Kick-off: small tracked rover for teaching and survey work

Our colleges and survey crews run their own rovers, repair them in house and pay for every spare. They want a small tracked vehicle that carries instruments over floors, dry paths and short grass. We plan 500 a year.

What it must do:
- Carry 8 kg, spread evenly over the top.
- Run at 0.5 m/s or more on a level floor, and turn on the spot with the full load, on a floor and on short grass.
- Take a jolt of twice its laden weight without a hard knock reaching the electronics.
- Pass over 25 mm stones between its tracks when laden.
- Survive a branch that pushes the satellite receiver backward with 50 N.
- Stop by itself when the radio link drops.

Limits:
- Ready to drive, it fits a case of 320 x 300 x 250 mm inside.
- 2.5 kg at most with battery, without payload.
- Dry weather, with dust and grit. It need not be waterproof.

The crews already stock these, so they are fixed:
- Autopilot, 84 x 44 x 12 mm, with servo-pulse outputs and 5 V supply.
- Lithium pack, 7.4 V, 5200 mAh, 139 x 46 x 25 mm, with an XT60 plug. It comes off for charging.
- Satellite receiver with compass and safety switch, 50 mm across, on its own stand for an 8 mm tube. Keep it at least 80 mm above the deck, away from motor currents.
- Eight-channel radio receiver.

Repairs are done on a bench with hand tools. A crew must be able to change one wheel, or one damaged piece of track, without buying a whole assembly.

Chassis, drive and drive electronics together should cost no more than 350 euros to build, without the stocked items. Processes and suppliers are open.

# The design

**What the load asks for**

I expect the rover to weigh about 2.2 kg, so laden it is 10.2 kg, or 100 N. A jolt of twice that puts 200 N on the running gear. The hardest drive case is turning on the spot, because the tracks scrub sideways.

I set the track centres 230 mm apart with 40 mm tracks, which gives 270 mm of width. Four road wheels a side, 45 mm apart, span 135 mm of ground. A fifth wheel would make the rover about 320 mm long, which fills the case, and would add to the scrub. Four it is.

If the weight rests on the wheels, its mean distance from the turning centre is 45 mm. With friction of 0.5 and rolling drag of a tenth of the weight, each track must pull 0.5 x 100 x 45 / 230 + 5 = 15 N on a floor. On grass, with friction of 0.75, I get 20 N. If the ground spreads the load evenly between the end wheels, the two figures fall to 12 and 16 N.

**Pull against speed**

The sprocket has 12 teeth at 9.6 mm pitch, so a turn moves the rover 115 mm and the pitch radius is 18.5 mm. A stock 37 mm gear motor, 12 V and 30:1, gives 0.1 N m at 290 rpm: 0.56 m/s and 5.4 N a track. At a current limit of 2.8 A it gives 0.44 x 2.8 / 3.2 = 0.385 N m, or 20.8 N. With 14 teeth it would be 17.8 N, up to 2.2 N short on grass. A 50:1 gearbox would pull more, but 174 rpm is only 0.33 m/s. Straight from the 7.4 V pack, the 30:1 motor would reach 0.43 m/s with no load at all. So the driver board steps the pack up to 12 V for each motor.

The 6 mm motor shaft carries the sprocket directly. The track's middle is 25.5 mm beyond the motor's boss, so 20.8 N bends the shaft with 530 N mm, or 25 MPa. The shaft is strong enough, as C45 steel yields at about 340 MPa; wear of the gearbox's bush is the open question, to be settled by a laden endurance run.

**Softening the jolt**

Rigid wheels would be cheapest, but they pass every knock to the autopilot. I give each of the eight road wheels its own arm, a 3 mm stainless bell crank with 30 degrees of swing and an extension spring inside the side plate. The spring has 18 coils of 1.4 mm wire, 10.6 N/mm. At the upper stop it is stretched 5.5 mm and pulls 59 N on an 11.8 mm lever. That is 0.69 N m, or 33 N at a wheel 21.2 mm ahead of the pivot. Eight wheels carry 261 N, above the 200 N I need. At the lower stop they carry 21 N, just under the rover's own weight. With the payload the arms stand at 13 degrees and the body sinks 3.8 mm.

Wheel and spring sit on opposite sides of the arm, so the pivot must resist tilt. A 9 mm bronze bush runs on a steel sleeve that an M5 screw clamps to the plate. A second sleeve, on the crank's screw, runs in a curved slot and is the stop at both ends.

**A frame that comes apart in sides**

One folded channel would save the brackets, but then the pivot screws, springs and motors of both sides must be fitted from inside it. I use a deck and two side plates, joined by six angle brackets and M4 screws. Each side is built and repaired on the bench as a unit.

Deck and sides are 2 mm aluminium 5052. In steel they would add about 0.75 kg before cut-outs and break the mass limit. The brackets are 3 mm. If the payload sits over one pair and jolts, each takes 80 N at 32.5 mm; across a screw hole that is 151 MPa, and 2 mm stock would yield.

The front of each side plate is joggled 5 mm outward to seat the motor. On a flat plate the shaft would enter the hub only 8 mm instead of 13.

**Track and wheels**

At 62 links a side we need 62,000 links a year. That pays for a mould, and the cost aim rules out machining them. All links are alike, in acetal, with steel pins that grip by 2 mm of knurl, so a hand punch opens the track at any pin that is rolled clear of the side plate.

The sprocket's two toothed discs work in windows in the links. The wheels also have two discs each, set closer together: 15 mm between them against 18. They roll partly on the plate beside the windows, and guide horns run between them. On the sprocket the horns reach in to 10.1 mm from the middle of the shaft, so its spacers stand close round the hub and end at 9.6 mm.

The idler sits in a slot with 5.5 mm of travel. Moving it back 1 mm takes up about 1.8 mm of track, so the slot takes up 9.9 mm, more than one link. A sprung tensioner would hold the track tauter, but it adds parts to buy and replace.

**Processes at 500 a year**

Deck, side plates, brackets, arms and sprocket discs are laser-cut, and folded or joggled where needed; 500 to 4,000 of each don't justify a blanking die. The 10,000 wheel discs do, so they are stamped. Axles, hubs, sleeves, keepers and bushes are turned, pins are headed from wire. Motors, flanged bearings, hexagon spacers and screws are stock.

**Power and leads**

The pack lies across the rear of the deck on hook-and-loop tape. Its current passes a 15 A fuse, a 7.0 V cut-off and a power module, all under the deck, to the driver board on four standoffs. The 2.8 A limit stays under the motor plugs' 3 A. Two slots in the deck pass the autopilot's 5 V and signal leads. The receiver stands on a 98 mm carbon tube.

**Putting it together**

Each side plate gets its motor, arms, springs, wheels and sprocket on the bench. Boards and brackets go on the deck, and then the sides are screwed to the brackets. The tracks are laid round, closed with their last pins and drawn taut with the idlers. The equipment follows, the pack last. To change a wheel, one opens the track, takes out the axle screw and slides the wheel off. The new wheel's outer disc is screwed on last, on the axle, which brings the bearings into line.

**Check against the brief**

- Case: met, at 275 x 270 x 217 mm in 320 x 300 x 250 mm.
- Mass: about 2.2 kg by estimate against 2.5 kg, to be weighed.
- Payload: the brackets, at 151 MPa against a yield of 193 MPa, and the springs stand it on paper; to be tested as a whole. The equipment fills much of the deck, so the load needs a frame on the spare holes. Missed until there is one: its posts and the deck's bending under them have to be worked out, and it must clear the leads, which rise over 30 mm above the deck, and let the pack out for charging.
- Speed: 0.56 m/s at rated torque, against 0.5 m/s. The laden drag that I assume, 5 N a track, is only just within the rated 5.4 N. Not shown until the drag is measured; if it is higher, long runs need a stronger motor. The motors' heat on long laden runs is to be tested. Softer ground is short-time work.
- Turning laden: on a floor, 15 N against 20.8 N, enough on paper for short turns; to be tested. On grass, 16 to 20 N. As 20.8 N is barely over the 20 N, this is to be tested, and it may fall short; motors, driver and plugs must then be a size larger. A resettable fuse ends a long overload.
- Jolt: the springs bottom at 261 N against 200 N, met only with an even load. If one track takes the jolt alone, its four springs bottom at 131 N. Missed there. The springs must pull over 90 N at the upper stop, 59 x 200 / 131; their wire, their hooks and the M2.5 screws that anchor them have to be worked out, and the empty rover may then stand on its lower stops.
- Stones: 31 mm under the side plates when laden, but the arms hang to 17.5 mm beside each track. Missed there. Lifting the arms to 25 mm takes 53 mm wheels, which don't fit 45 mm apart: is a clear path 160 mm wide between the arms enough for you?
- Receiver: 104 mm above the deck against 80 mm, met. What the motor currents do to its compass is to be tested.
- Branch: 50 N at the receiver's middle, 92 mm above the foot's socket, puts 134 MPa in the tube. The tube, its foot and screws, the clamps, the nylon seat and the foam disc that holds the receiver are to be tested. The laden rover rears up before 50 N is reached: 50 x 206 mm is 10.3 N m, and its weight holds about 100 x 67 mm, or 6.7 N m. This stays open; the autopilot must be set to cut the drive when the nose lifts.
- Radio loss: the autopilot sends neutral and the driver brakes; to be tested. The driver expects 50 pulses a second.
- Dust: the wheel bearings are shielded, but the motors, encoders and driver board are open. To be tested; covers for them have to be worked out.
- Repair: met. Links, pins and wheels come off singly with hand tools.
- Cost: not costed. Parts, mould and driver board have to be priced against the 350 euros before release. One link type, stock motors, laser-cut sheet and the unsprung idler serve it.

A miss and a trade-off remain. The payload slackens the track by an estimated 4 mm, against nearly 10 mm to lift it off the teeth. With all arms at their upper stops the slack is over 10 mm, so the track may jump a tooth in a hard jolt. A guard that keeps it on the sprocket, or a sprung idler, has to be designed; to be tested. There is no main switch: the receiver's safety switch stops the motors, and pulling the battery plug cuts everything.

The new springs, the guard or sprung idler, the dust covers and the frame for the load are not yet in the model that follows. All four hold up its release, and so do the costing and your answer on the stones.

design.py (build123d, millimetres) builds the pieces and their assembly, and ends with product, the parts list, where each made piece names the folder of its shop programs. Its other words: bodies: what moves as one, the first standing still; joins: how the copies of a body hold; joints: a tree, each at 0 in the pose drawn; stops: copies that meet at the end of a range; loops: pins that close a linkage; couples: gears, screws, belts and cables; rolls: how it runs on the floor; springs: their two ends; cables: drawn only; order: each copy with the way it comes from, and how far; show: about six seconds of the product at work; along: threaded on before the wire is fixed; carries: the load of its use; yearly: how many are made in a year; spec: the ratings, loads, sizes and flows of such a product; drives: what moves each axis; tools: tool points with their payload. Part 1 of 3:

FILE: design.py
"""Tracked rover: a sprung aluminium chassis on two link tracks, with autopilot, satellite receiver and battery."""

import math

from build123d import *


# X points to the nose and Y to the left. Sizes across the rover are given for the left side.
SIDES = {"left": 1, "right": -1}
CLEAR = {2: 2.4, 2.5: 2.7, 3: 3.4, 4: 4.5}  # clearance holes
THREAD_PITCH = {2: 0.4, 2.5: 0.45, 3: 0.5, 4: 0.7}
SHEET, BEND_R = 2, 2
LEAD_IN, SEAM = 0.3, 0.4
PRESS = 0.01  # bearing seats are reamed this much under the outer ring (N7); flanges locate the rings

# Track
LINKS, LINK_PITCH, TRACK_W, TRACK_Y = 62, 9.6, 40, 115
KNUCKLE_R, GROUSER_R, GROUSER_W = 1.8, 2.7, 2.4
HINGE_GAP = 0.2  # between the knuckles of two links
FREE_KNUCKLES, FREE_KNUCKLE_W = (-14.6, 0, 14.6), 4
LINK_END = 2.2  # from a pin to the edge of the plate
LINK_BEND = (-40, 45)  # backward and inward, until two links meet
WINDOW_W = 2.8
RIBS, RIB_W = (2.7, 8.1, 11.9, 17.3), 0.8
RIB_PROFILE = ((0, 0), (0.9, -2.3), (3.2, -1), (7.2, -0.7), (7.4, 0))
HORN_Y, HORN_H, HORN_L, HORN_T, HORN_DRAFT = 6, 6, 4.6, 2, 3
PIN_D, PIN_L, PIN_HEAD_D, PIN_HEAD_H = 1.5, 39.2, 2.4, 0.5
PIN_KNURL_D, PIN_KNURL, PIN_HOLE_D, PIN_FREE_D = 1.65, 2, 1.55, 1.75  # a pin slides through its own link and grips it by the knurl alone, so a hand punch frees it
FREE_HOLE_X = LINK_PITCH - (PIN_FREE_D - PIN_D) / 2  # the pitch is that of the taut track, with the pin against the far side of this hole

# Wheels
WHEEL_D, SPACER_AF, SPACER_THREAD = 38, 4, 7
WHEEL_SPACER_L, SPROCKET_SPACER_L = 15, 18  # the wheels are narrower than the sprockets, so that they roll on the links' plates beside the windows
WINDOW_Y = (SPROCKET_SPACER_L + SHEET) / 2  # from the middle of the track
WHEEL_Z = GROUSER_R + KNUCKLE_R + WHEEL_D / 2
STATION = 45  # from wheel to wheel, and from bracket to bracket
WHEEL_XS = [68.5 - k * STATION for k in range(4)]
WHEEL_PCD = 17.5
DISC_WINDOW = ((5.6, 11.4, 0.8), (1.2, 14.9, 7), (-5.9, 13.9, 2.4), (-5.3, 9.2, 2.4), (0.8, 9, 9))  # corners: x, y, radius
WHEEL_BEARING = dict(bore=6, outer=10, width=3, flange=11.2, lip=0.6, land=0.6)  # MF106ZZ
WHEEL_TURNS = {1: (22, 12, -40, -43, -43), -1: (-9, 10, -30, 19, 40)}
END_Z, SPROCKET_X, IDLER_X = 55.5, 116.5, -106.9
IDLER_TRAVEL = 5.5  # in a slot under its post; it changes the track's path by 9.9, more than a link

# Sprockets
TEETH, TOOTH_TIP_R, TOOTH_TIP_W, TOOTH_ROOT_W, TOOTH_FILLET, ROOT_FILLET = 12, 20.6, 4.3, 6.3, 0.8, 1.5  # flanks of 14 degrees; it takes 9.7 of slack to lift the track off
PITCH_R = LINK_PITCH / 2 / math.sin(math.pi / TEETH)
ROOT_R = PITCH_R - KNUCKLE_R - 0.1
SPROCKET_PCD = 14.6  # the spacers clear the links' horns; a quarter turn is three teeth, so the discs always go on with their teeth in line
HUB_D, HUB_L, HUB_FLANGE_D, HUB_FLANGE_T = 9, 6, 22, 6
HUB_PILOT_D, HUB_PILOT_L, HUB_BORE, HUB_SET_ANGLE, SET_SCREW_L = 9, 2.5, 6.02, 45, 5

# Side plates
PLATE_OUT = 80
PLATE_IN = PLATE_OUT - SHEET
PLATE_TOP, PLATE_BOTTOM, PLATE_REAR, PLATE_FRONT, PLATE_R = 89, 35, -121.5, 129.5, 12
PLATE_BEVELS = dict(rear_top=23.5, rear_bottom=14, front_bottom=12, front_top=15.5)
JOGGLE_X, JOGGLE, JOGGLE_ANGLE = 80, 5, 75
JOGGLE_FLAT = (JOGGLE - (2 * BEND_R + SHEET) * (1 - math.cos(math.radians(JOGGLE_ANGLE)))) / math.sin(math.radians(JOGGLE_ANGLE))
JOGGLE_RUN = (2 * BEND_R + SHEET) * math.sin(math.radians(JOGGLE_ANGLE)) + JOGGLE_FLAT * math.cos(math.radians(JOGGLE_ANGLE))

# Suspension
AXLE_AHEAD, AXLE_BELOW = 15, 16.5  # from the arm's pivot
PIVOT_Z, PIVOT_HOLE = WHEEL_Z + AXLE_BELOW, 5.3
PIVOT_XS = [x - AXLE_AHEAD for x in WHEEL_XS]
ARM_T, ARM_IN = 3, PLATE_OUT + 5
ARM_OUT = ARM_IN + ARM_T
ARM_SWING, CRANK_R, CRANK_ANGLE = 30, 13, 82
CRANK = (CRANK_R * math.cos(math.radians(CRANK_ANGLE)), CRANK_R * math.sin(math.radians(CRANK_ANGLE)))
ARM_LOBES = ((*CRANK, 4.5), (0, -1.5, 11), (AXLE_AHEAD, -AXLE_BELOW, 6), (15, 3, -8))  # circles that the outline runs round; the last is its hollow
BUSH_BORE, BUSH_D, BUSH_L, BUSH_TIGHT, BUSH_FLANGE_D, BUSH_FLANGE_T = 8, 11, 9, 0.03, 13.5, 1  # the arm's plain bearing
SLEEVE_D, SLEEVE_BORE, SLEEVE_FOOT_D, SLEEVE_FOOT_T, ARM_PLAY = BUSH_BORE - 0.05, 5.1, 10, 0.9, 0.2  # the journal that it turns on
SLEEVE_L = SLEEVE_FOOT_T + BUSH_L + ARM_PLAY
BUSH_Y = PLATE_OUT + SLEEVE_FOOT_T + ARM_PLAY / 2
KEEPER_AT = (-1.5, -9)
KEEPER_AF, KEEPER_NECK_D, KEEPER_L = 6, 4.5, 3
SLOT_W = 5.8
STOP_D, STOP_L, STOP_BORE, STOP_NECK_D, HOOK_GAP = 5, 12.5, 2.6, 3.8, 1.6  # the sleeve in the curved slot, with a neck for the spring's hook
ANCHOR_AHEAD, ANCHOR_Z = 22.5, 81
SPRING_Y = ARM_IN - STOP_L - HOOK_GAP / 2
# 6 to 59 N: the arms leave their stops under the rover's own weight, stand at 13 degrees with the payload and bottom at 26 kg in all
SPRING_D, SPRING_WIRE, SPRING_COILS, SPRING_STRETCH = 7, 1.4, 18, 0.6
SPRING_SPAN = math.dist(CRANK, (ANCHOR_AHEAD, ANCHOR_Z - PIVOT_Z))
SPRING_L = SPRING_SPAN + (STOP_NECK_D + 2.5) / 2 + SPRING_WIRE  # its hooks lie round that neck and an M2.5 screw

# Axles
AXLE_D, JOURNAL_D, PILOT_D, PILOT_HOLE, END_PLAY, AXLE_THREAD = 7, 5.98, 5, 5.2, 0.4, 8  # the journal fits a 6 mm bearing
WHEEL_HALF = WHEEL_SPACER_L / 2 + SHEET + WHEEL_BEARING["lip"]  # over the bearings' flanges
JOURNAL_L = 2 * WHEEL_HALF + END_PLAY
AXLE_SHOULDER_Y = TRACK_Y - WHEEL_HALF
IDLER_POST_D, TOMMY_D, TOMMY_FROM_SHOULDER = 10, 3, 4.5

# Deck and brackets
DECK_Z, DECK_W, DECK_REAR, DECK_CORNER_R = 99, 174, -117, 10
DECK_UNDER = DECK_Z - SHEET
NOSE_X, NOSE_ANGLE, NOSE_L = 111.5, 30, 32.5  # the bend begins at NOSE_X; the nose is measured from the bend's end
NOSE_CORNER = ((17, 0, 20), (26.5, 3, 10), (NOSE_L, 10, 1))  # down the nose, in from its side, radius
NOTCH_W, NOTCH_DEPTH = 34, 10
VENT_AT, VENT_PITCH, VENT_L, VENT_W, VENT_SLANT = (13.2, 48.3), 6.2, 21.5, 2.8, 22
NOSE_HOLES, SMALL_HOLE = ((16.3, -15), (18.3, 0), (16.3, 15)), 3
BEND_SLOT_Y, BEND_SLOT_L, BEND_SLOT_R = 61.5, 13, 0.8  # across the bend, with a rim of this radius on either side
SPARE_HOLES = ((-110, 40), (-110, 45), (-90, 72), (-57, 54.5), (-56, 45), (-53, 35), (0, 35), (12, 51), (12, 65), (30.5, 65), (57, 35), (59, 51), (65, 29), (65, 24),
               (70, 10), (70, 74), (85, 10), (93, 32), (103, 32))  # in pairs, left and right
BIG_HOLES = ((-106, 72, 8), (-63.5, 33, 6))  # in pairs: x, y, diameter
LONE_HOLES = ((-31, -82),)
MIDDLE_SLOT_X, MIDDLE_SLOT_L, MIDDLE_SLOT_W = 103, 10, 5
CABLE_SLOT_X, CABLE_SLOT_Y, CABLE_SLOT = -41, 18, (9, 15, 2)  # no grommets: the edges are tumbled, and only the autopilot's 5 V and signal leads pass
TIE_HOLES = ((-17, 35), (-25, 71))
BRACKET_XS = (STATION, 0, -STATION)
BRACKET_W, BRACKET_T, BRACKET_LEG, BRACKET_HOLES, BRACKET_CORNER_R = 16, 3, 39, (14.5, 32.5), 4

# Gear motor, 37 mm type: six M3 on a 31 mm circle, 6 mm D shaft 7 mm off centre
MOTOR_Y, MOTOR_RATIO, MOTOR_OFF, MOTOR_PCD = PLATE_IN + JOGGLE, 30, 7, 31
GEARBOX_D, GEARBOX_L, GEARBOX_BACK_T, CAN_D, CAN_L, END_CAP_L = 37, 22, 3, 32, 24, 3
BOSS_D, BOSS_H, SHAFT_D, SHAFT_L, SHAFT_FLAT, FLAT_L = 12, 6.5, 6, 22, 5.4, 12
ENCODER_D, ENCODER_T, MAGNET_D, MAGNET_T = 31, 1.6, 16, 4
ARMATURE_D, SPINDLE_D = 23, 2
ENCODER_BACK = GEARBOX_L + CAN_L + END_CAP_L + ENCODER_T
MOTOR_HOLES = [(MOTOR_PCD / 2 * math.cos(math.radians(a)) - MOTOR_OFF, MOTOR_PCD / 2 * math.sin(math.radians(a))) for a in range(30, 360, 60)]
MOTOR_SEAT = [(SPROCKET_X, END_Z, BOSS_D + 0.3)] + [(SPROCKET_X + x, END_Z + z, CLEAR[3]) for x, z in MOTOR_HOLES]  # the holes that its face mates with
MOTOR_SOCKET_X, MOTOR_SOCKET, XH_PITCH, XH_PINS_OFF = -MOTOR_OFF - 11.2, (5.7, 17.4, 7), 2.5, 0.5  # JST XH, 6-way
MOTOR_VOLTS, STALL_AMPS, STALL_TORQUE, RATED_TORQUE, RATED_RPM = 12, 3.2, 0.44, 0.1, 290  # N m at the sprocket
LIMIT_AMPS = 2.8  # the driver's limit for each motor

# Mast
MAST_AT, MAST_D, MAST_BORE, MAST_L = (27.5, 44.5), 8, 6, 98
FOOT_T, FOOT_D, FOOT_ARM, FOOT_ARM_W, FOOT_TURN, FOOT_SCREW_R, FOOT_SLOT_L = 3, 21, 20, 7, 63, 13, 7
SOCKET_D, COLLAR_D, COLLAR_L, FOOT_H, FOOT_RECESS = 11, 12, 8.5, 19, 0.6
FOOT_BORE, SEAT_BORE = 8.05, 8.2  # each slit closes by 0.4 on the diameter
LUG_OFF, LUG_D, LUG_W, SLIT_W, SLIT_L, LUG_FROM_MOUTH = 7.3, 6.4, 7, 1.2, 11, 5.5
SEAT_D, SEAT_T, SEAT_H, SEAT_DEPTH = 29, 1.8, 19, 14
SEAT_Z = DECK_Z + MAST_L - SEAT_DEPTH + SEAT_H
GPS_D, GPS_H, GPS_SEAM_Z, GPS_TAPE, GPS_CABLE_D = 50, 14.4, 6, 0.8, 4.4
GPS_Z = SEAT_Z + GPS_TAPE

# Equipment on the deck: middle, then length, width and height
PILOT_AT, PILOT, PILOT_PAD = (27, 1), (84, 44, 12), (96, 48, 1.5)
PILOT_Z = DECK_Z + PILOT_PAD[2]
PILOT_TOP = PILOT_Z + PILOT[2]
PILOT_SCREWS, PILOT_RECESS = [(x, y) for x in (-30.5, 30) for y in (-16, 16)], 2
CASE_SCREW = (1.6, 4)
PORT_W, PORT_DEPTH, PORT_WALLS, PLUG_PROUD, PLUG_TIGHT = 4.6, 4, 1.2, 2.5, 0.03
PORTS = {"outputs": (-37, 11, 16), "aux": (-37, -11, 16), "capture": (-29.5, -2, 8), "can 1": (-22, 16, 8), "can 2": (-22, 5, 8), "gps": (-22, -11.5, 16),
         "i2c": (-14, 15.5, 9), "spi": (-14, 3, 9), "sbus": (-14, -13.5, 10), "ppm": (-5.5, 15.5, 9), "telemetry 2": (-5.5, 1.5, 10), "radio": (-5.5, -13.5, 10),
         "uart": (2.5, 15.5, 9), "telemetry 1": (2.5, 1.5, 10), "adc": (2.5, -13.5, 10), "power 2": (23, 14.5, 10), "power 1": (37.5, 14.5, 10)}  # 1.25 mm sockets: x, y, length
BATTERY_AT, BATTERY, BATTERY_PAD = (-82, 0), (46, 139, 25), (40, 70, 1)
BATTERY_Z = DECK_Z + BATTERY_PAD[2]
BREAKOUT_AT, BREAKOUT, BREAKOUT_PAD = (-20.5, -52.5), (29, 27, 17), (27, 44, 3)
BREAKOUT_Z = DECK_Z + BREAKOUT_PAD[2]
RADIO_AT, RADIO, RADIO_TAPE, RADIO_PAD = (83.5, 37), (22, 32, 8), (26, 39, 0.6), (22, 38, 3)
RADIO_Z = DECK_Z + RADIO_TAPE[2] + RADIO_PAD[2]
HEADER_PITCH, HEADER_PIN, SERVO_PLUG = 2.54, 0.64, (2.5, 7.8, 14)
XT60, XT60_AT, XT60_TILT, XT60_PITCH = (8, 16, 20), (-121, 58, 89), 25, 7.2
LEAD_D, XT60_SLEEVE_L = 4, 3  # the pack's leads, and what shows of their shrink sleeves
BALANCE_PLUG, BALANCE_AT = (10, 4, 8), (-102, 81, 107.5)
TIE_W, TIE_T = 2.5, 1

# Under the deck
DRIVER_AT, DRIVER, DRIVER_HOLES, STANDOFF_D, STANDOFF_L = (17.5, 0), (84, 62, 1.6), (75, 34), 4.2, 10
DRIVER_Z, DRIVER_CORNER_R = DECK_Z - STANDOFF_L, 3
DRIVER_PORTS = {"supply": (-20, -25), "left motor": (26, -26), "right motor": (26, 26), "left signal": (-37.5, -6), "right signal": (-37.5, 6)}  # on the board
PH_PITCH, PH_REACH, SIGNAL_SOCKET = 2, 6.25, (4.8, 7.9, 7.6)  # JST PH, 3-way, lying on its side
STANDOFFS = [(DRIVER_AT[0] + i * DRIVER_HOLES[0] / 2, DRIVER_AT[1] + j * DRIVER_HOLES[1] / 2) for i in (-1, 1) for j in (-1, 1)]
FUSE_AT, FUSE, GUARD_AT, GUARD, GUARD_TAPE = (-87, 5), (26, 22, 10), (-63, 5), (18, 36, 7), 0.8  # the pack's fuse and cut-off
FUSE_LEAD_OFF, FUSE_CAP_L = 8, 13  # the leads pass at the front of the holder; its cap comes off to the rear
MODULE = (18, 36, 9)  # the power module
MODULE_AT = ((TIE_HOLES[0][0] + TIE_HOLES[1][0]) / 2, (TIE_HOLES[0][1] + TIE_HOLES[1][1]) / 2)
MODULE_TURN = math.degrees(math.atan2(TIE_HOLES[0][0] - TIE_HOLES[1][0], TIE_HOLES[1][1] - TIE_HOLES[0][1]))

UP, DOWN = (Align.CENTER, Align.CENTER, Align.MIN), (Align.CENTER, Align.CENTER, Align.MAX)


def polar(r, degrees, about=(0, 0)):
    return about[0] + r * math.cos(math.radians(degrees)), about[1] + r * math.sin(math.radians(degrees))


def tangents(circles):
    """A string laid anticlockwise round circles (x, y, r; a negative r is a hollow): for each run, its bearing from the centres and its two ends."""
    runs = []
    for (x, y, r), (u, v, q) in zip(circles, circles[1:] + circles[:1]):
        bearing = math.degrees(math.atan2(v - y, u - x) - math.acos((r - q) / math.hypot(u - x, v - y)))
        runs.append((bearing, polar(r, bearing, (x, y)), polar(q, bearing, (u, v))))
    return runs


def rounded(corners):
    """A face through corners (x, y, radius)."""
    with BuildSketch() as face:
        with BuildLine():
            FilletPolyline([c[:2] for c in corners], radius=[c[2] for c in corners], close=True)
        make_face()
    return face.sketch


def turned(*points):
    """The half section through (r, z) points, to be revolved about Z."""
    with BuildSketch(Plane.XZ) as section:
        with BuildLine():
            Polyline(*points, close=True)
        make_face()
    return section.sketch


def bent_edge(start, *moves, t=SHEET, r=BEND_R):
    """The edge of a bent sheet in XZ: its underside starts along +X and runs by moves of (length, angle up)."""
    here, heading, faces = Vector(*start), 0, []
    for length, angle in moves:
        along, up = Vector(polar(1, heading)), Vector(polar(1, heading + 90))
        end = here + along * length
        faces.append(Face(Wire.make_polygon([here, end, end + up * t, here + up * t])))
        if angle:
            centre = end + up * (r + t if angle > 0 else -r)
            faces.append(Face.revolve(Edge.make_line(end, end + up * t), abs(angle), Axis(centre, (0, 0, angle))))
            here, heading = centre + (end - centre).rotate(Axis.Z, angle), heading + angle
    return Plane.XZ * Sketch(faces)


# ---- Chassis

FOOT_SCREWS = [polar(r, FOOT_TURN, MAST_AT) for r in (FOOT_SCREW_R, -FOOT_SCREW_R)]


def deck_face():
    """The level part of the deck, up to the bend."""
    with BuildSketch() as face:
        with Locations((DECK_REAR, 0)):
            Rectangle(NOSE_X - DECK_REAR, DECK_W, align=(Align.MIN, Align.CENTER))
        fillet(face.vertices().group_by(Axis.X)[0], DECK_CORNER_R)
        with Locations([(x, s * (PLATE_IN - d)) for x in BRACKET_XS for d in BRACKET_HOLES for s in (1, -1)]):
            Circle(CLEAR[4] / 2, mode=Mode.SUBTRACT)
        with Locations([(x, s * y) for x, y in SPARE_HOLES + TIE_HOLES for s in (1, -1)] + list(LONE_HOLES) + FOOT_SCREWS):
            Circle(SMALL_HOLE / 2, mode=Mode.SUBTRACT)
        for x, y, d in BIG_HOLES:
            with Locations((x, y), (x, -y)):
                Circle(d / 2, mode=Mode.SUBTRACT)
        with Locations((CABLE_SLOT_X, CABLE_SLOT_Y), (CABLE_SLOT_X, -CABLE_SLOT_Y)):
            RectangleRounded(*CABLE_SLOT, mode=Mode.SUBTRACT)
        with Locations((MIDDLE_SLOT_X, 0)):
            SlotOverall(MIDDLE_SLOT_L, MIDDLE_SLOT_W, mode=Mode.SUBTRACT)
        with Locations((NOSE_X, BEND_SLOT_Y), (NOSE_X, -BEND_SLOT_Y)):
            SlotOverall(BEND_SLOT_L, 2 * BEND_SLOT_R, rotation=90, mode=Mode.SUBTRACT)
    return face.sketch


def nose_face():
    """The nose, lying flat, from the end of the bend."""
    half = [(0, DECK_W / 2, 0), *((x, DECK_W / 2 - d, r) for x, d, r in NOSE_CORNER), (NOSE_L, NOTCH_W / 2, 1), (NOSE_L - NOTCH_DEPTH, NOTCH_W / 2, 1)]
    with BuildSketch() as face:
        add(rounded([(x, -y, r) for x, y, r in half] + half[::-1]))
        for s in (1, -1):
            with Locations([(VENT_AT[0] + k * VENT_PITCH, s * VENT_AT[1]) for k in range(3)]):
                RectangleRounded(VENT_W, VENT_L, 1, rotation=s * VENT_SLANT, mode=Mode.SUBTRACT)
        with Locations(*NOSE_HOLES):
            Circle(SMALL_HOLE / 2, mode=Mode.SUBTRACT)
        with Locations((0, BEND_SLOT_Y), (0, -BEND_SLOT_Y)):
            SlotOverall(BEND_SLOT_L, 2 * BEND_SLOT_R, rotation=90, mode=Mode.SUBTRACT)
    return face.sketch


def make_deck():
    bend_axis = Axis((NOSE_X, 0, -BEND_R), (0, 1, 0))
    level, nose = deck_face(), (Pos(NOSE_X, 0) * nose_face()).rotate(bend_axis, NOSE_ANGLE)
    with BuildPart() as deck:
        extrude(level, SHEET, dir=(0, 0, 1))
        revolve(deck.faces().filter_by(Axis.X).group_by(Axis.X)[-1], bend_axis, NOSE_ANGLE)
        extrude(nose, SHEET, dir=Vector(0, 0, 1).rotate(Axis.Y, NOSE_ANGLE))
        with Locations(*STANDOFFS):  # self-clinching standoffs
            Hole(STANDOFF_D / 2)
    return deck.part


def side_face(extra=0.0):
    """A side plate seen from the right, y for the height; extra is the length that the joggle takes up."""
    b, front = PLATE_BEVELS, PLATE_FRONT + extra
    corners = [(PLATE_REAR + b["rear_top"], PLATE_TOP), (PLATE_REAR, PLATE_TOP - b["rear_top"]), (PLATE_REAR, PLATE_BOTTOM + b["rear_bottom"]),
               (PLATE_REAR + b["rear_bottom"], PLATE_BOTTOM), (front - b["front_bottom"], PLATE_BOTTOM), (front, PLATE_BOTTOM + b["front_bottom"]),
               (front, PLATE_TOP - b["front_top"]), (front - b["front_top"], PLATE_TOP)]
    overrun = math.degrees((SLOT_W - STOP_D) / 2 / CRANK_R)
    with BuildSketch() as face:
        add(rounded([(*c, PLATE_R) for c in corners]))
        with Locations([(x, DECK_UNDER - d) for x in BRACKET_XS for d in BRACKET_HOLES]):
            Circle(CLEAR[4] / 2, mode=Mode.SUBTRACT)
        with Locations([(x, PIVOT_Z) for x in PIVOT_XS]):
            Circle(PIVOT_HOLE / 2, mode=Mode.SUBTRACT)
            with Locations((ANCHOR_AHEAD, ANCHOR_Z - PIVOT_Z)):
                Circle(CLEAR[2.5] / 2, mode=Mode.SUBTRACT)
            SlotArc(Edge.make_circle(CRANK_R, start_angle=CRANK_ANGLE + overrun, end_angle=CRANK_ANGLE + ARM_SWING - overrun), SLOT_W, mode=Mode.SUBTRACT)
        with Locations((IDLER_X, END_Z)):
            SlotCenterToCenter(IDLER_TRAVEL, CLEAR[3], mode=Mode.SUBTRACT)
    return face.sketch


def joggled_edge(beyond=0.0):
    return bent_edge((PLATE_REAR - beyond, 0), (JOGGLE_X - PLATE_REAR + beyond, JOGGLE_ANGLE), (JOGGLE_FLAT, -JOGGLE_ANGLE), (PLATE_FRONT - JOGGLE_X - JOGGLE_RUN + beyond, 0))


def make_right_side_plate():
    with BuildPart() as plate:
        extrude(joggled_edge(), PLATE_TOP, dir=(0, 1, 0))
        extrude(side_face(), JOGGLE + 2 * SHEET, both=True, mode=Mode.INTERSECT)
        for x, z, d in MOTOR_SEAT:
            with Locations((x, z)):
                Hole(d / 2)
    return plate.part


def make_left_side_plate():
    with BuildPart() as plate:
        mirror(make_right_side_plate(), Plane.XY.offset(SHEET / 2))
    return plate.part


def make_bracket():
    """An angle whose outer faces lie on z = 0 and x = 0."""
    straight = BRACKET_LEG - 2 * BRACKET_T
    with BuildPart() as bracket:
        extrude(bent_edge((-BRACKET_LEG, 0), (straight, 90), (straight, 0), t=BRACKET_T, r=BRACKET_T), BRACKET_W / 2, dir=(0, 1, 0), both=True)
        tips = bracket.edges().filter_by(Axis.Z).group_by(Axis.X)[0] + bracket.edges().filter_by(Axis.X).group_by(Axis.Z)[-1]
        fillet(tips, BRACKET_CORNER_R)
        with Locations([(-d, 0, 0) for d in BRACKET_HOLES] + [Location((0, 0, d), (0, 90, 0)) for d in BRACKET_HOLES]):
            Cylinder(CLEAR[4] / 2, 2 * BRACKET_T, mode=Mode.SUBTRACT)
    return bracket.part


# ---- Suspension and wheels


def arm_face():
    runs = tangents(ARM_LOBES)
    with BuildSketch() as face:
        with BuildLine():
            for (bearing, start, end), (following, onward, _), (x, y, r) in zip(runs, runs[1:] + runs[:1], ARM_LOBES[1:] + ARM_LOBES[:1]):
                sweep = (following - bearing) % 360 - 360 * (r < 0)
                Line(start, end)
                ThreePointArc(end, polar(r, bearing + sweep / 2, (x, y)), onward)
        make_face()
        with Locations((AXLE_AHEAD, -AXLE_BELOW)):
            Circle(PILOT_HOLE / 2, mode=Mode.SUBTRACT)
    return face.sketch


def make_arm():
    with BuildPart() as arm:
        extrude(arm_face(), ARM_T, dir=(0, 0, 1))
        Hole(BUSH_D / 2)
        with Locations(CRANK):  # tapped M2.5
            Hole(2.5 / 2)
        with Locations(KEEPER_AT):
            Hole(CLEAR[2.5] / 2)
    return arm.part


# Turned outlines (r, z), from the end that is parted off
PIVOT_SLEEVE = ((SLEEVE_FOOT_D / 2, 0), (SLEEVE_FOOT_D / 2, SLEEVE_FOOT_T), (SLEEVE_D / 2, SLEEVE_FOOT_T), (SLEEVE_D / 2, SLEEVE_L - LEAD_IN), (SLEEVE_D / 2 - LEAD_IN, SLEEVE_L))
BUSH_R, BUSH_SHOULDER = (BUSH_D + BUSH_TIGHT) / 2, ARM_IN - BUSH_Y
PIVOT_BUSH = ((BUSH_D / 2, 0), (BUSH_D / 2, BUSH_SHOULDER - BUSH_FLANGE_T), (BUSH_FLANGE_D / 2, BUSH_SHOULDER - BUSH_FLANGE_T), (BUSH_FLANGE_D / 2, BUSH_SHOULDER),
              (BUSH_R, BUSH_SHOULDER), (BUSH_R, BUSH_L - LEAD_IN), (BUSH_R - LEAD_IN, BUSH_L))
KEEPER = ((KEEPER_AF / 2 / math.cos(math.pi / 6), KEEPER_L - BUSH_FLANGE_T), (KEEPER_NECK_D / 2, KEEPER_L - BUSH_FLANGE_T), (KEEPER_NECK_D / 2, KEEPER_L))
STOP_SLEEVE = ((STOP_D / 2, 0), (STOP_D / 2, STOP_L - LEAD_IN), (STOP_D / 2 - LEAD_IN, STOP_L), (STOP_NECK_D / 2, STOP_L), (STOP_NECK_D / 2, STOP_L + HOOK_GAP))


def bush(outside, bore):
    with BuildPart() as part:
        revolve(turned((bore / 2, outside[0][1]), *outside, (bore / 2, outside[-1][1])), Axis.Z)
    return part.part


def make_pivot_sleeve():
    """The pivot screw clamps it, foot to the side plate; the arm has its end play between foot and washer."""
    return bush(PIVOT_SLEEVE, SLEEVE_BORE)


def make_pivot_bush():
    """Pressed into the arm up to its flange, and greased; its length bears the tilt and yaw of the overhung wheel and spring."""
    with BuildPart() as part:
        add(bush(PIVOT_BUSH, BUSH_BORE))
        chamfer(part.edges().filter_by(GeomType.CIRCLE).group_by(Axis.Z)[-1].sort_by(SortBy.RADIUS)[0], LEAD_IN)
    return part.part


def make_bearing_keeper():
    """A stepped M2.5 hexagon nut that holds the bush's flange against the arm."""
    with BuildPart() as keeper:
        with BuildSketch():
            RegularPolygon(KEEPER_AF / 2, 6, major_radius=False)
        extrude(amount=KEEPER_L - BUSH_FLANGE_T)
        Cylinder(KEEPER_NECK_D / 2, KEEPER_L, align=UP)
        Hole(2.5 / 2)
    return keeper.part


def make_stop_sleeve():
    """The crank's lock nut draws it tight against the arm, so that the sleeve, not the screw, takes the bending."""
    return bush(STOP_SLEEVE, STOP_BORE)


def journal(post_l):
    """From the shoulder that the inner bearing stands against to the axle's end."""
    end = post_l + JOURNAL_L
    return (AXLE_D / 2, post_l), (JOURNAL_D / 2, post_l), (JOURNAL_D / 2, end - LEAD_IN), (JOURNAL_D / 2 - LEAD_IN, end)


PILOT_L, IDLER_POST_L = ARM_T - 0.2, AXLE_SHOULDER_Y - PLATE_OUT
WHEEL_AXLE = ((PILOT_D / 2 - LEAD_IN, -PILOT_L), (PILOT_D / 2, LEAD_IN - PILOT_L), (PILOT_D / 2, 0), (AXLE_D / 2, 0), *journal(AXLE_SHOULDER_Y - ARM_OUT))
IDLER_AXLE = ((IDLER_POST_D / 2 - LEAD_IN, 0), (IDLER_POST_D / 2, LEAD_IN), (IDLER_POST_D / 2, IDLER_POST_L - 1 - LEAD_IN), (IDLER_POST_D / 2 - LEAD_IN, IDLER_POST_L - 1),
              (AXLE_D / 2, IDLER_POST_L - 1), *journal(IDLER_POST_L))
TAP_DRILL_DEPTH = AXLE_THREAD + 2


def tommy_z(outside):
    return outside[-1][1] - JOURNAL_L - TOMMY_FROM_SHOULDER


def axle(outside):
    """Tapped M3 from both ends; a tommy bar in the cross hole holds it against either screw."""
    near, far = outside[0][1], outside[-1][1]
    blind = ((1.5, 0), (1.5, AXLE_THREAD), (1.25, AXLE_THREAD), (1.25, TAP_DRILL_DEPTH), (0, TAP_DRILL_DEPTH + 0.75))
    with BuildPart() as part:
        revolve(turned(*[(r, near + z) for r, z in blind[::-1]], *outside, *[(r, far - z) for r, z in blind]), Axis.Z)
        with Locations(Location((0, 0, tommy_z(outside)), (0, 90, 0))):
            Hole(TOMMY_D / 2)
    return part.part


def make_wheel_axle():
    return axle(WHEEL_AXLE)


def make_idler_axle():
    return axle(IDLER_AXLE)


WHEEL_HOLES = [polar(WHEEL_PCD / 2, 30 + 120 * k) for k in range(3)]


def make_wheel_disc():
    with BuildPart() as disc:
        with BuildSketch():
            Circle(WHEEL_D / 2)
            with PolarLocations(0, 3):
                add(rounded(DISC_WINDOW), mode=Mode.SUBTRACT)
        extrude(amount=SHEET)
        Hole((WHEEL_BEARING["outer"] - PRESS) / 2)
        with Locations(*WHEEL_HOLES):
            Hole(CLEAR[2.5] / 2)
    return disc.part


def make_spring():
    with BuildPart() as spring:
        Cylinder(SPRING_D / 2, SPRING_L, align=UP)
        Hole(SPRING_D / 2 - SPRING_WIRE)
    return spring.part


# ---- Drive and track

SPROCKET_HOLES = [polar(SPROCKET_PCD / 2, 90 * k) for k in range(4)]


def sprocket_face(centre_hole=0.0):
    """A tooth gap lies on +X."""
    tooth = ((ROOT_R, -TOOTH_ROOT_W / 2, ROOT_FILLET), (TOOTH_TIP_R, -TOOTH_TIP_W / 2, TOOTH_FILLET), (TOOTH_TIP_R, TOOTH_TIP_W / 2, TOOTH_FILLET), (ROOT_R, TOOTH_ROOT_W / 2, ROOT_FILLET))
    with BuildSketch() as face:
        add(rounded([(*polar(r, (k + 0.5) * 360 / TEETH + math.degrees(math.asin(y / r))), f) for k in range(TEETH) for r, y, f in tooth]))
        with Locations(*SPROCKET_HOLES):
            Circle(CLEAR[2.5] / 2, mode=Mode.SUBTRACT)
        if centre_hole:
            Circle(centre_hole / 2, mode=Mode.SUBTRACT)
    return face.sketch


def make_outer_sprocket():
    with BuildPart() as disc:
        extrude(sprocket_face(), SHEET, dir=(0, 0, 1))
    return disc.part


def make_inner_sprocket():
    with BuildPart() as disc:
        extrude(sprocket_face(HUB_PILOT_D + 0.2), SHEET, dir=(0, 0, 1))
    return disc.part


HUB = ((HUB_D / 2 - LEAD_IN, -HUB_FLANGE_T - HUB_L), (HUB_D / 2, LEAD_IN - HUB_FLANGE_T - HUB_L), (HUB_D / 2, -HUB_FLANGE_T), (HUB_FLANGE_D / 2, -HUB_FLANGE_T), (HUB_FLANGE_D / 2, 0),
       (HUB_PILOT_D / 2, 0), (HUB_PILOT_D / 2, HUB_PILOT_L - LEAD_IN), (HUB_PILOT_D / 2 - LEAD_IN, HUB_PILOT_L))
SPROCKET_IN = TRACK_Y - WINDOW_Y - SHEET / 2
HUB_BORE_L = MOTOR_Y + SHAFT_L - (SPROCKET_IN - HUB_FLANGE_T - HUB_L)
HUB_SET_Z = -HUB_FLANGE_T / 2
HUB_SET = Rot(0, 0, HUB_SET_ANGLE) * Pos(0, 0, HUB_SET_Z) * Rot(0, 90, 0)


def make_sprocket_hub():
    """The flange's outer face lies on z = 0; the bore fits a 6 mm motor shaft, whose end meets its floor when the teeth are in line with the track."""
    with BuildPart() as hub:
        revolve(turned((0, HUB[0][1]), *HUB, (0, HUB_PILOT_L)), Axis.Z)
        with Locations(Location((0, 0, HUB[0][1]), (180, 0, 0))):
            CounterSinkHole(HUB_BORE / 2, HUB_BORE / 2 + LEAD_IN, HUB_BORE_L, 90)
        with Locations(*SPROCKET_HOLES):
            Hole(CLEAR[2.5] / 2)
        with Locations(HUB_SET):  # tapped M3
            Cylinder(3 / 2, HUB_FLANGE_D, align=UP, mode=Mode.SUBTRACT)
    return hub.part


def make_track_link():
    """Its own pin lies on Y and the next link's a pitch along X; +Z is the inside of the loop."""
    inner, outer = FREE_KNUCKLE_W / 2 + HINGE_GAP, FREE_KNUCKLES[-1]
    lugs = [(0, s * (a + b) / 2, b - a, grouser) for a, b, grouser in ((inner, outer - inner, True), (outer + inner, PIN_L / 2, False)) for s in (1, -1)]
    lugs += [(LINK_PITCH, y, FREE_KNUCKLE_W, True) for y in FREE_KNUCKLES]
    with BuildPart() as link:
        with BuildSketch():
            with Locations((LINK_PITCH / 2, 0)):
                Rectangle(LINK_PITCH - 2 * LINK_END, TRACK_W)
            for x, y, w, _ in lugs:
                with Locations((x + math.copysign(LINK_END / 2, LINK_PITCH / 2 - x), y)):
                    Rectangle(LINK_END, w)
            with Locations((LINK_PITCH / 2, WINDOW_Y), (LINK_PITCH / 2, -WINDOW_Y)):  # the teeth drive the knuckles here; the wheels roll between windows and horns
                Rectangle(LINK_PITCH, WINDOW_W, mode=Mode.SUBTRACT)
        extrude(amount=KNUCKLE_R)
        for x, y, w, grouser in lugs:
            with BuildSketch(Plane.XZ.offset(-y)):
                with Locations((x, 0)):
                    if grouser:
                        Polygon((-KNUCKLE_R, 0), (-GROUSER_W / 2, -GROUSER_R), (GROUSER_W / 2, -GROUSER_R), (KNUCKLE_R, 0), align=None)
                        Circle(GROUSER_R, mode=Mode.INTERSECT)
                    Circle(KNUCKLE_R)
            extrude(amount=w / 2, both=True)
        with BuildSketch(*[Plane.XZ.offset(s * y) for y in RIBS for s in (1, -1)]):
            Polygon(*RIB_PROFILE, align=None)
        extrude(amount=RIB_W / 2, both=True)
        with BuildSketch(Plane.XY.offset(KNUCKLE_R)):
            with Locations((LINK_PITCH / 2, HORN_Y), (LINK_PITCH / 2, -HORN_Y)):
                Rectangle(HORN_L, HORN_T)
        extrude(amount=HORN_H, taper=HORN_DRAFT)
        fillet([e for e in link.edges().group_by(Axis.Z)[-1] if e.length < HORN_T], 1.5)
        for x, d in ((0, PIN_HOLE_D), (FREE_HOLE_X, PIN_FREE_D)):
            with Locations(Location((x, 0, 0), (90, 0, 0))):
                Hole(d / 2)
    return link.part


TRACK_PIN = ((0, -PIN_L), (PIN_D / 2 - 0.2, -PIN_L), (PIN_D / 2, LEAD_IN - PIN_L), (PIN_D / 2, -PIN_KNURL - LEAD_IN), (PIN_KNURL_D / 2, -PIN_KNURL), (PIN_KNURL_D / 2, 0),
             (PIN_HEAD_D / 2, 0), (PIN_HEAD_D / 2, PIN_HEAD_H - 0.15), (PIN_HEAD_D / 2 - 0.15, PIN_HEAD_H), (0, PIN_HEAD_H))


def make_track_pin():
    """Knurled under its head."""
    with BuildPart() as pin:
        revolve(turned(*TRACK_PIN), Axis.Z)
    return pin.part


ROLL_R = WHEEL_D / 2 + KNUCKLE_R
IDLER_WRAP_R = math.hypot(ROLL_R, LINK_PITCH / 2)  # the links lie on the idler with their plates, so their pins stand further out


def track_circles(give=0.0):
    """What the pins run round: they leave the floor a link beyond the end wheels, and give is how far the loop stands off behind the idler."""
    return (SPROCKET_X, END_Z, PITCH_R), (IDLER_X - give, END_Z, IDLER_WRAP_R), (WHEEL_XS[-1] - LINK_PITCH, GROUSER_R, 0), (WHEEL_XS[0] + LINK_PITCH, GROUSER_R, 0)


def track_legs(circles):
    """Each straight and each wrap with its length, from the top of the sprocket rearward."""
    runs, legs = tangents(circles), []
    for (bearing, start, end), (following, _, _), circle in zip(runs, runs[1:] + runs[:1], circles[1:] + circles[:1]):
        sweep = (following - bearing) % 360
        legs.append((math.dist(start, end), lambda t, a=start, b=end: (a[0] + t * (b[0] - a[0]), a[1] + t * (b[1] - a[1]))))
        legs.append((math.radians(sweep) * circle[2], lambda t, c=circle, a=bearing, sweep=sweep: polar(c[2], a + t * sweep, c[:2])))
    return legs


def on_track(legs, along):
    for length, place in legs * 2:
        if along < length:
            return place(along / length)
        along -= length


TOP_BEARING = tangents(track_circles())[0][0]


# The idler is drawn back in its slot until the loop is taut with the arms on their lower stops; at the slot's end the loop loses a link.
# The payload then slackens it by 4, less than half of what would lift it off the teeth.
def track_pins(back=0.0):
    """Where each pin lies (x, z), and which way its link heads, once the rover has backed by so many links."""
    give = 0
    for _ in range(8):  # until the loop closes
        legs, along, pins = track_legs(track_circles(give)), back * LINK_PITCH, []
        for _ in range(LINKS):
            pins.append(on_track(legs, along))
            for _ in range(6):  # on to the next pin
                along += LINK_PITCH - math.dist(pins[-1], on_track(legs, along))
        give += (along - back * LINK_PITCH - sum(length for length, _ in legs)) / 1.8
    return [(*a, math.degrees(math.atan2(b[1] - a[1], b[0] - a[0]))) for a, b in zip(pins, pins[1:] + pins[:1])]


def track_bends(back=0.0):
    pins = track_pins(back)
    return [(pins[k][2] - pins[k - 1][2] + 180) % 360 - 180 for k in range(LINKS)]


# ---- Mast fittings and driver board


def clamp(mouth, inward):
    """The collar of a slit socket with its two lugs on +X, the cut of its slits, and that of its M2 clearance hole."""
    with BuildPart() as lugs:
        with BuildSketch(Plane.XZ):
            with Locations(((LUG_OFF + MAST_D / 2 + LUG_D / 2) / 2, mouth + inward * LUG_FROM_MOUTH)):
                Rectangle(LUG_OFF + LUG_D / 2 - MAST_D / 2, LUG_D)
        extrude(amount=LUG_W / 2, both=True)
        fillet(lugs.edges().filter_by(Axis.Y).group_by(Axis.X)[-1], LUG_D / 2 - 0.1)
        with Locations((0, 0, mouth + inward * LUG_FROM_MOUTH)):
            Cylinder(COLLAR_D / 2, COLLAR_L)
    with BuildPart() as slit:
        with Locations((SOCKET_D / 2 + 1, 0, mouth + inward * SLIT_L / 2)):
            Box(SOCKET_D, SLIT_W, SLIT_L)
        with Locations((SOCKET_D / 2 + 1, 0, mouth + inward * (SLIT_L - SLIT_W / 2))):  # the cross slit that frees the collar
            Box(SOCKET_D, COLLAR_D, SLIT_W)
    with BuildPart() as screw_hole:
        with Locations(Location((LUG_OFF, 0, mouth + inward * LUG_FROM_MOUTH), (90, 0, 0))):
            Cylinder(CLEAR[2] / 2, 2 * LUG_W)
    return lugs.part, slit.part, screw_hole.part


def make_mast_foot():
    """The tube passes through it and stands on the deck."""
    lugs, *cuts = clamp(FOOT_H, -1)
    with BuildPart() as foot:
        with BuildSketch() as cross:
            Circle(FOOT_D / 2)
            with PolarLocations(0, 2, FOOT_TURN - 90, 180):
                SlotOverall(2 * FOOT_ARM, FOOT_ARM_W)
            fillet([v for v in cross.vertices() if abs(Vector(v).length - FOOT_D / 2) < 0.01 and abs(v.Y) > 0.01], 3)
            with PolarLocations(FOOT_SCREW_R + 1, 4, FOOT_TURN):
                SlotOverall(FOOT_SLOT_L, CLEAR[2.5], mode=Mode.SUBTRACT)
        extrude(amount=FOOT_T)
        with BuildSketch(Plane.XY.offset(FOOT_T)):  # the screws' heads lie inside a rim
            with PolarLocations(FOOT_SCREW_R + 1, 4, FOOT_TURN):
                SlotOverall(FOOT_SLOT_L + 2.6, CLEAR[2.5] + 2.6)
        extrude(amount=-FOOT_RECESS, mode=Mode.SUBTRACT)
        Cylinder(SOCKET_D / 2, FOOT_H, align=UP)
        fillet(foot.edges().filter_by(GeomType.CIRCLE).filter_by(lambda e: abs(e.radius - SOCKET_D / 2) < 0.01).sort_by(Axis.Z)[0], 2)
        add(lugs)
        with Locations((0, 0, FOOT_H)):
            CounterSinkHole(FOOT_BORE / 2, FOOT_BORE / 2 + LEAD_IN, FOOT_H, 90)
        add(cuts, mode=Mode.SUBTRACT)
    return foot.part


def make_mast_seat():
    """The face that carries the receiver lies on z = 0."""
    lugs, *cuts = clamp(-SEAT_H, 1)
    with BuildPart() as seat:
        Cylinder(SEAT_D / 2, SEAT_T, align=DOWN)
        Cylinder(SOCKET_D / 2, SEAT_H, align=DOWN)
        fillet(seat.edges().filter_by(GeomType.CIRCLE).filter_by(lambda e: abs(e.radius - SOCKET_D / 2) < 0.01).sort_by(Axis.Z)[-1], 3)
        add(lugs)
        with Locations(Location((0, 0, -SEAT_H), (180, 0, 0))):
            CounterSinkHole(SEAT_BORE / 2, SEAT_BORE / 2 + LEAD_IN, SEAT_DEPTH, 90)
        add(cuts, mode=Mode.SUBTRACT)
    return seat.part


def make_driver_board():
    """For each track a 12 V step-up stage, a bridge and a resettable fuse; a small controller reads servo pulses and the encoders."""
    with BuildPart() as board:
        with BuildSketch():
            RectangleRounded(*DRIVER[:2], DRIVER_CORNER_R)
            with GridLocations(*DRIVER_HOLES, 2, 2):
                Circle(3.2 / 2, mode=Mode.SUBTRACT)
        extrude(amount=DRIVER[2])
    return board.part


# ---- Standard parts

CAP_HEAD = {2: (3.8, 1.5), 2.5: (4.5, 2), 4: (7, 3), 5: (8.5, 4)}  # ISO 4762: head, key
PAN_HEAD = {1.6: (3.2, 1.3), 2.5: (5, 2.1), 3: (5.6, 2.4)}  # ISO 7045: head, height
NUT = {2: (4, 1.6, 2.2), 2.5: (5, 2, 2.75), 4: (7, 3.2, 5), 5: (8, 4.7, 6.2)}  # ISO 10511: flats, height of the hexagon, height with the insert
WASHER = {3: (7, 3.2, 0.5), 5: (10, 5.3, 1)}  # ISO 7089: outside, bore, thickness
WASHER_T = WASHER[3][2]


def make_cap_screw(d, length):
    head, key = CAP_HEAD[d]
    with BuildPart() as screw:
        revolve(turned((0, -length), (0.4 * d, -length), (d / 2, 0.1 * d - length), (d / 2, 0), (head / 2, 0), (head / 2, 0.9 * d), (head / 2 - 0.1 * d, d), (0, d)), Axis.Z)
        with BuildSketch(Plane.XY.offset(d)):
            RegularPolygon(key / 2, 6, major_radius=False)
        extrude(amount=-0.55 * d, mode=Mode.SUBTRACT)
    return screw.part


def make_pan_screw(d, length):
    head, high = PAN_HEAD[d]
    with BuildPart() as screw:
        revolve(turned((0, -length), (0.4 * d, -length), (d / 2, 0.1 * d - length), (d / 2, 0), (head / 2, 0), (head / 2, high), (0, high)), Axis.Z)
        fillet(screw.edges().filter_by(GeomType.CIRCLE).sort_by(Axis.Z)[-1], 0.55 * high)
        with BuildSketch(Plane.XY.offset(high)):
            Rectangle(d, d / 4)
            Rectangle(d / 4, d)
        extrude(amount=-0.55 * high, mode=Mode.SUBTRACT)
    return screw.part


def make_set_screw():
    with BuildPart() as screw:
        revolve(turned((0, -SET_SCREW_L), (1.1, -SET_SCREW_L), (1.5, 0.4 - SET_SCREW_L), (1.5, 0), (0, 0)), Axis.Z)
        with BuildSketch():
            RegularPolygon(0.75, 6, major_radius=False)
        extrude(amount=-2, mode=Mode.SUBTRACT)
    return screw.part


def make_lock_nut(d):
    flats, high, over = NUT[d]
    with BuildPart() as nut:
        revolve(turned((0, 0), (flats / 2, 0), (0.6 * flats, 0.08 * flats), (0.6 * flats, high - 0.08 * flats), (flats / 2, high), (0, high)), Axis.Z)
        with BuildSketch():
            RegularPolygon(flats / 2, 6, major_radius=False)
        extrude(amount=high, mode=Mode.INTERSECT)
        revolve(turned((0, high), (0.47 * flats, high), (0.47 * flats, over - 0.5), (0.4 * flats, over), (0, over)), Axis.Z)
        Hole(d / 2)
    return nut.part


def make_tube(outside, bore, length):
    return bush(((outside / 2, 0), (outside / 2, length)), bore)


def make_hex_spacer(length):
    with BuildPart() as spacer:
        with BuildSketch():
            RegularPolygon(SPACER_AF / 2, 6, major_radius=False)
        extrude(amount=length)
        with Locations((0, 0, 0), (0, 0, length - SPACER_THREAD)):
            Cylinder(2.5 / 2, SPACER_THREAD, align=UP, mode=Mode.SUBTRACT)
    return spacer.part


def make_inner_ring(bore, width, land, **_):
    return make_tube(bore + 2 * land, bore, width)


def make_outer_ring(bore, outer, width, flange, lip, land):
    """With its shields; the flange's outer face lies on z = 0."""
    shield, race = bore / 2 + land + 0.05, outer / 2 - land
    with BuildPart() as ring:
        revolve(turned((shield, 0.3), (race, 0.3), (race, 0), (flange / 2, 0), (flange / 2, lip), (outer / 2, lip), (outer / 2, width - 0.15), (outer / 2 - 0.15, width),
                       (race, width), (race, width - 0.3), (shield, width - 0.3)), Axis.Z)
    return ring.part


# ---- Bought units. The gear motor's face lies on z = 0, its shaft on Z and its body toward -X.


def seam(r, z):
    """The section of a groove round Z."""
    return turned((r - SEAM, z - SEAM / 2), (r + 1, z - SEAM / 2), (r + 1, z + SEAM / 2), (r - SEAM, z + SEAM / 2))


def make_gear_motor():
    r, can, end = GEARBOX_D / 2, CAN_D / 2, -GEARBOX_L - CAN_L
    with BuildPart() as motor:
        with Locations((-MOTOR_OFF, 0)):
            Cylinder(r, GEARBOX_L, align=DOWN)
            chamfer(motor.edges().filter_by(GeomType.CIRCLE), 0.5)
            Cylinder(can, -end, align=DOWN)
            with Locations((0, 0, end)):
                Cylinder(ARMATURE_D / 2 + 0.5, CAN_L - 2, align=UP, mode=Mode.SUBTRACT)
                Cylinder(SPINDLE_D / 2 + 0.03, CAN_L + 7, align=UP, mode=Mode.SUBTRACT)
                with Locations((0, 0, CAN_L + 2)):
                    Cylinder(3.2, 5.2, align=UP, mode=Mode.SUBTRACT)
        for radius, z in ((r, GEARBOX_BACK_T - GEARBOX_L), (can, -GEARBOX_L - 1)):  # the joints of the gearbox's back plate and of the can
            revolve(Pos(-MOTOR_OFF, 0) * seam(radius, z), Axis((-MOTOR_OFF, 0, 0), (0, 0, 1)), mode=Mode.SUBTRACT)
        Cylinder(BOSS_D / 2, BOSS_H, align=UP)
        chamfer(motor.edges().sort_by(Axis.Z)[-1], 1)
        with Locations((0, 0, BOSS_H)):
            Hole(SHAFT_D / 2 + 0.03, BOSS_H + GEARBOX_L - 4)
        with Locations(*MOTOR_HOLES):
            Hole(3 / 2, 4)
    return motor.part


def make_motor_shaft():
    with BuildPart() as shaft:
        with Locations((0, 0, SHAFT_L)):
            Cylinder(SHAFT_D / 2, SHAFT_L + GEARBOX_L - 4.1, align=DOWN)
        chamfer(shaft.edges().sort_by(Axis.Z)[-1], 0.5)
        with Locations((SHAFT_FLAT - SHAFT_D / 2, 0, SHAFT_L)):
            Box(SHAFT_D, SHAFT_D, FLAT_L, align=(Align.MIN, Align.CENTER, Align.MAX), mode=Mode.SUBTRACT)
    return shaft.part

def make_motor_rotor():
    """Pinion, armature, commutator and the encoder's magnet disc, about its own axis."""
    spindle, front, rear, disc = SPINDLE_D / 2, -GEARBOX_L - 3, -GEARBOX_L - CAN_L, -ENCODER_BACK - 1.5
    with BuildPart() as rotor:
        revolve(turned((0, 7 - GEARBOX_L), (3, 7 - GEARBOX_L), (3, 2.2 - GEARBOX_L), (spindle, 2.2 - GEARBOX_L), (spindle, front), (ARMATURE_D / 2 - 3, front), (ARMATURE_D / 2, front - 3),
                       (ARMATURE_D / 2, rear + 7), (ARMATURE_D / 2 - 3, rear + 4), (3, rear + 4), (3, rear + 0.2), (spindle, rear + 0.2), (spindle, disc), (MAGNET_D / 2, disc),
                       (MAGNET_D / 2, disc - MAGNET_T), (0, disc - MAGNET_T)), Axis.Z)
    return rotor.part


def make_motor_end_cap():
    return make_tube(CAN_D, SPINDLE_D + 0.06, END_CAP_L)


def make_encoder_board():
    """About the rotor's axis, parts upward: two Hall sensors, the soldered motor tags and the socket."""
    socket = make_socket(*MOTOR_SOCKET)
    with BuildPart() as board:
        Cylinder(ENCODER_D / 2, ENCODER_T, align=DOWN)
        Hole(SPINDLE_D)
        with PolarLocations(MAGNET_D / 2 + 2, 2, 65, 460):
            Box(1.6, 4, 5, align=UP)
        with Locations((12, 0), (0, -12)):
            Cylinder(1.8, 1.5, align=UP)
        with Locations((MOTOR_SOCKET_X + MOTOR_OFF, 0)):
            with Locations((0, 0, MOTOR_SOCKET[2])):
                add(socket)
    return board.part


def make_block(length, width, height, corner=0.0):
    with BuildPart() as block:
        Box(length, width, height, align=UP)
        if corner:
            fillet(block.edges().filter_by(Axis.Z), corner)
    return block.part


def make_socket(width, length, high):
    """A wire-to-board socket; its mouth lies on z = 0."""
    with BuildPart() as socket:
        Box(width, length, high, align=DOWN)
        Box(width - PORT_WALLS, length - PORT_WALLS, PORT_DEPTH, align=DOWN, mode=Mode.SUBTRACT)
    return socket.part


def make_plug(width, length):
    """A wire-to-board plug; its shoulder lies on z = 0."""
    with BuildPart() as plug:
        Box(width - PORT_WALLS + PLUG_TIGHT, length - PORT_WALLS + PLUG_TIGHT, PORT_DEPTH, align=DOWN)
        Box(width, length, PLUG_PROUD, align=UP)
        with Locations((width / 2, 0, 0.5)):  # latch
            Box(1.4, length / 2, PLUG_PROUD - 0.5, align=UP)
    return plug.part


def make_autopilot():
    length, width, high = PILOT
    with BuildPart() as case:
        Box(*PILOT, align=UP)
        fillet(case.edges().filter_by(Axis.Z), 2)
        chamfer(case.edges().group_by(Axis.Z)[-1], 0.6)
        with BuildSketch(Plane.XZ):  # the hump over the inertial sensors
            Polygon((14, high - 1), (length / 2, high - 1), (length / 2, high + 2.5), (19, high + 2.5), (14, high), align=None)
        extrude(amount=8, both=True)
        with Locations((0, 0, 3)):
            Box(length - 3, width - 3, 1.6, align=UP, mode=Mode.SUBTRACT)
        for x, y, long in PORTS.values():
            with Locations((x, y, 4)):
                Box(PORT_W, long, high, align=UP, mode=Mode.SUBTRACT)
        with Locations([(x, y, high) for x, y in PILOT_SCREWS]):
            CounterBoreHole(CASE_SCREW[0] / 2, 1.9, PILOT_RECESS, PILOT_RECESS + CASE_SCREW[1] + 1)
        with Locations([(17, s * (10 + 3 * k), high) for s in (1, -1) for k in range(3)]):  # windows of the status lights
            Hole(0.6, 0.6)
        for x, y, long, tall in ((24, -1, 13, 1.8), (-2, -1, 9, 2.5), (-14, -1, 9, 2.5), (8, 1, 8.5, 3)):  # card slot, debug ports, USB
            with Locations((x, y * width / 2, 7)):
                Box(long, 2.4, tall, mode=Mode.SUBTRACT)
    return case.part


def make_autopilot_board():
    with BuildPart() as board:
        with Locations((0, 0, 3)):
            Box(PILOT[0] - 3, PILOT[1] - 3, 1.6, align=UP)
        for x, y, long in PORTS.values():
            with Locations((x, y, 4)):
                Box(PORT_W, long, PILOT[2] - 4, align=UP)
            with Locations((x, y, PILOT[2])):
                Box(PORT_W - PORT_WALLS, long - PORT_WALLS, PORT_DEPTH, align=DOWN, mode=Mode.SUBTRACT)
    return board.part


def make_satellite_receiver():
    r = GPS_D / 2
    with BuildPart() as puck:
        with BuildSketch(Plane.XZ):
            with BuildLine():
                Polyline((0, GPS_H), (0, 0), (SEAT_D / 2 - 1, 0))
                Spline((SEAT_D / 2 - 1, 0), (r - 4, 2.8), (r, GPS_H / 2), tangents=((1, 0.3), (0, 1)))
                Spline((r, GPS_H / 2), (r - 4, GPS_H - 3), (r / 2, GPS_H - 0.8), (0, GPS_H), tangents=((0, 1), (-1, 0)))
            make_face()
        revolve(axis=Axis.Z)
        revolve(seam(r - 0.2, GPS_SEAM_Z), Axis.Z, mode=Mode.SUBTRACT)
        with Locations(Location((3 - r, 0, GPS_H / 2), (0, -90, 0))):  # ribbed cable boot
            Cylinder(4.2, 4, align=UP)
            Cylinder(3, 7, align=UP)
            with Locations((0, 0, 5)):
                Cylinder(3.7, 1.2, align=UP)
        with PolarLocations(r, 2, -62, 248):  # windows of the safety switch and of the status light
            with Locations((0, 0, GPS_H / 2 + 2)):
                Box(2.4, 2.4, 5, mode=Mode.SUBTRACT)
    return puck.part


def make_battery():
    width, length, high = BATTERY
    with BuildPart() as pack:
        Box(*BATTERY, align=UP)
        fillet(pack.edges(), 2)
        with BuildSketch(Plane.XY.offset(high / 2)):  # the seam of the case
            Rectangle(width + 2, length + 2)
            RectangleRounded(width - 0.8, length - 0.8, 1.6, mode=Mode.SUBTRACT)
        extrude(amount=0.3, both=True, mode=Mode.SUBTRACT)
        with BuildSketch(Plane.XZ.offset(length / 2)):  # the open end of the shrink sleeve
            with Locations((0, high / 2)):
                Ellipse(width / 2 - 4, high / 2 - 3)
        extrude(amount=-0.6, mode=Mode.SUBTRACT)
        with BuildSketch(Plane.XZ.offset(-length / 2)):  # the leads leave by two recesses
            with Locations((11, high), (-13, high)):
                RectangleRounded(14, 14, 3)
        extrude(amount=8, mode=Mode.SUBTRACT)
    return pack.part


def make_xt60(length, socket=False):
    """With a socket the wires enter at z = 0, without one the tongue rises from there; the plug's body runs to -z."""
    with BuildPart() as plug:
        with BuildSketch() as outline:
            Rectangle(*XT60[:2])
            chamfer(outline.vertices().group_by(Axis.Y)[0], 2.5)
        extrude(amount=-length)
        if socket:
            with Locations((0, 0, -length)):
                Box(XT60[0] - 3, XT60[1] - 4, 7, align=UP, mode=Mode.SUBTRACT)
            with Locations([(s * XT60[0] / 2, 1, -4 - 2 * k) for s in (1, -1) for k in range(4)]):  # grip ribs
                Box(0.8, XT60[1] - 6, 1.2, mode=Mode.SUBTRACT)
        else:
            Box(XT60[0] - 3 + PLUG_TIGHT, XT60[1] - 4 + PLUG_TIGHT, 7, align=UP)
    return plug.part


def make_balance_plug():
    """The wires enter at z = 0."""
    width, thick, length = BALANCE_PLUG
    with BuildPart() as plug:
        Box(width, thick, length, align=UP)
        fillet(plug.edges().filter_by(Axis.Z), 0.5)
        Box(width + 1.6, thick - 1.2, 1, align=UP)  # ears
        with Locations((-2.5, thick / 2, 1), (2.5, thick / 2, 1)):  # keys
            Box(0.8, 1.2, length - 1, align=UP)
    return plug.part


BREAKOUT_COLUMNS, BREAKOUT_PINS_Z, BREAKOUT_SOCKET_Z = [(k - 3.5) * HEADER_PITCH for k in range(8)], 9.5, 6


def make_breakout():
    length, width, high = BREAKOUT
    x = length / 2
    with BuildPart() as box:
        extrude(Plane.XZ * rounded(((-x, 0, 0), (x, 0, 0), (x, 9, 1), (x - 5, 11.5, 3), (-1, 11.5, 4), (7 - x, high, 3), (-x, high, 1))), width / 2, both=True)
        chamfer([e for e in box.edges() if abs(e.center().Y) > width / 2 - 0.1 and e.center().Z > 9], 0.9)
        with BuildSketch():
            RectangleRounded(length, width, 2.5)
        extrude(amount=high, mode=Mode.INTERSECT)
        with Locations((1, width / 2 - 0.5), (1, 0.5 - width / 2)):  # screw ears
            Cylinder(3.5, 5, align=UP)
            with Locations((0, 0, 5)):
                Cylinder(3, high, align=UP, mode=Mode.SUBTRACT)
                Hole(1.2, 3)
        with Locations((-x, 0, BREAKOUT_PINS_Z)):  # eight three-pin outputs
            Box(12, 8 * HEADER_PITCH + 0.4, SERVO_PLUG[1], mode=Mode.SUBTRACT)
        with Locations([(-x, y, BREAKOUT_PINS_Z + SERVO_PLUG[1] / 2) for y in BREAKOUT_COLUMNS]):  # keyways for the plugs
            Box(12, 1, 2, mode=Mode.SUBTRACT)
        with Locations([(6 - x, y, BREAKOUT_PINS_Z + k * HEADER_PITCH) for y in BREAKOUT_COLUMNS for k in (-1, 0, 1)]):
            Box(5.5, HEADER_PIN, HEADER_PIN, align=(Align.MAX, Align.CENTER, Align.CENTER))
        with Locations((x, 0, BREAKOUT_SOCKET_Z)):
            Box(2 * PORT_DEPTH, PORTS["outputs"][2] - PORT_WALLS, PORT_W - PORT_WALLS, mode=Mode.SUBTRACT)
    return box.part


RADIO_COLUMNS = [(k - 3.5) * HEADER_PITCH for k in range(8)]
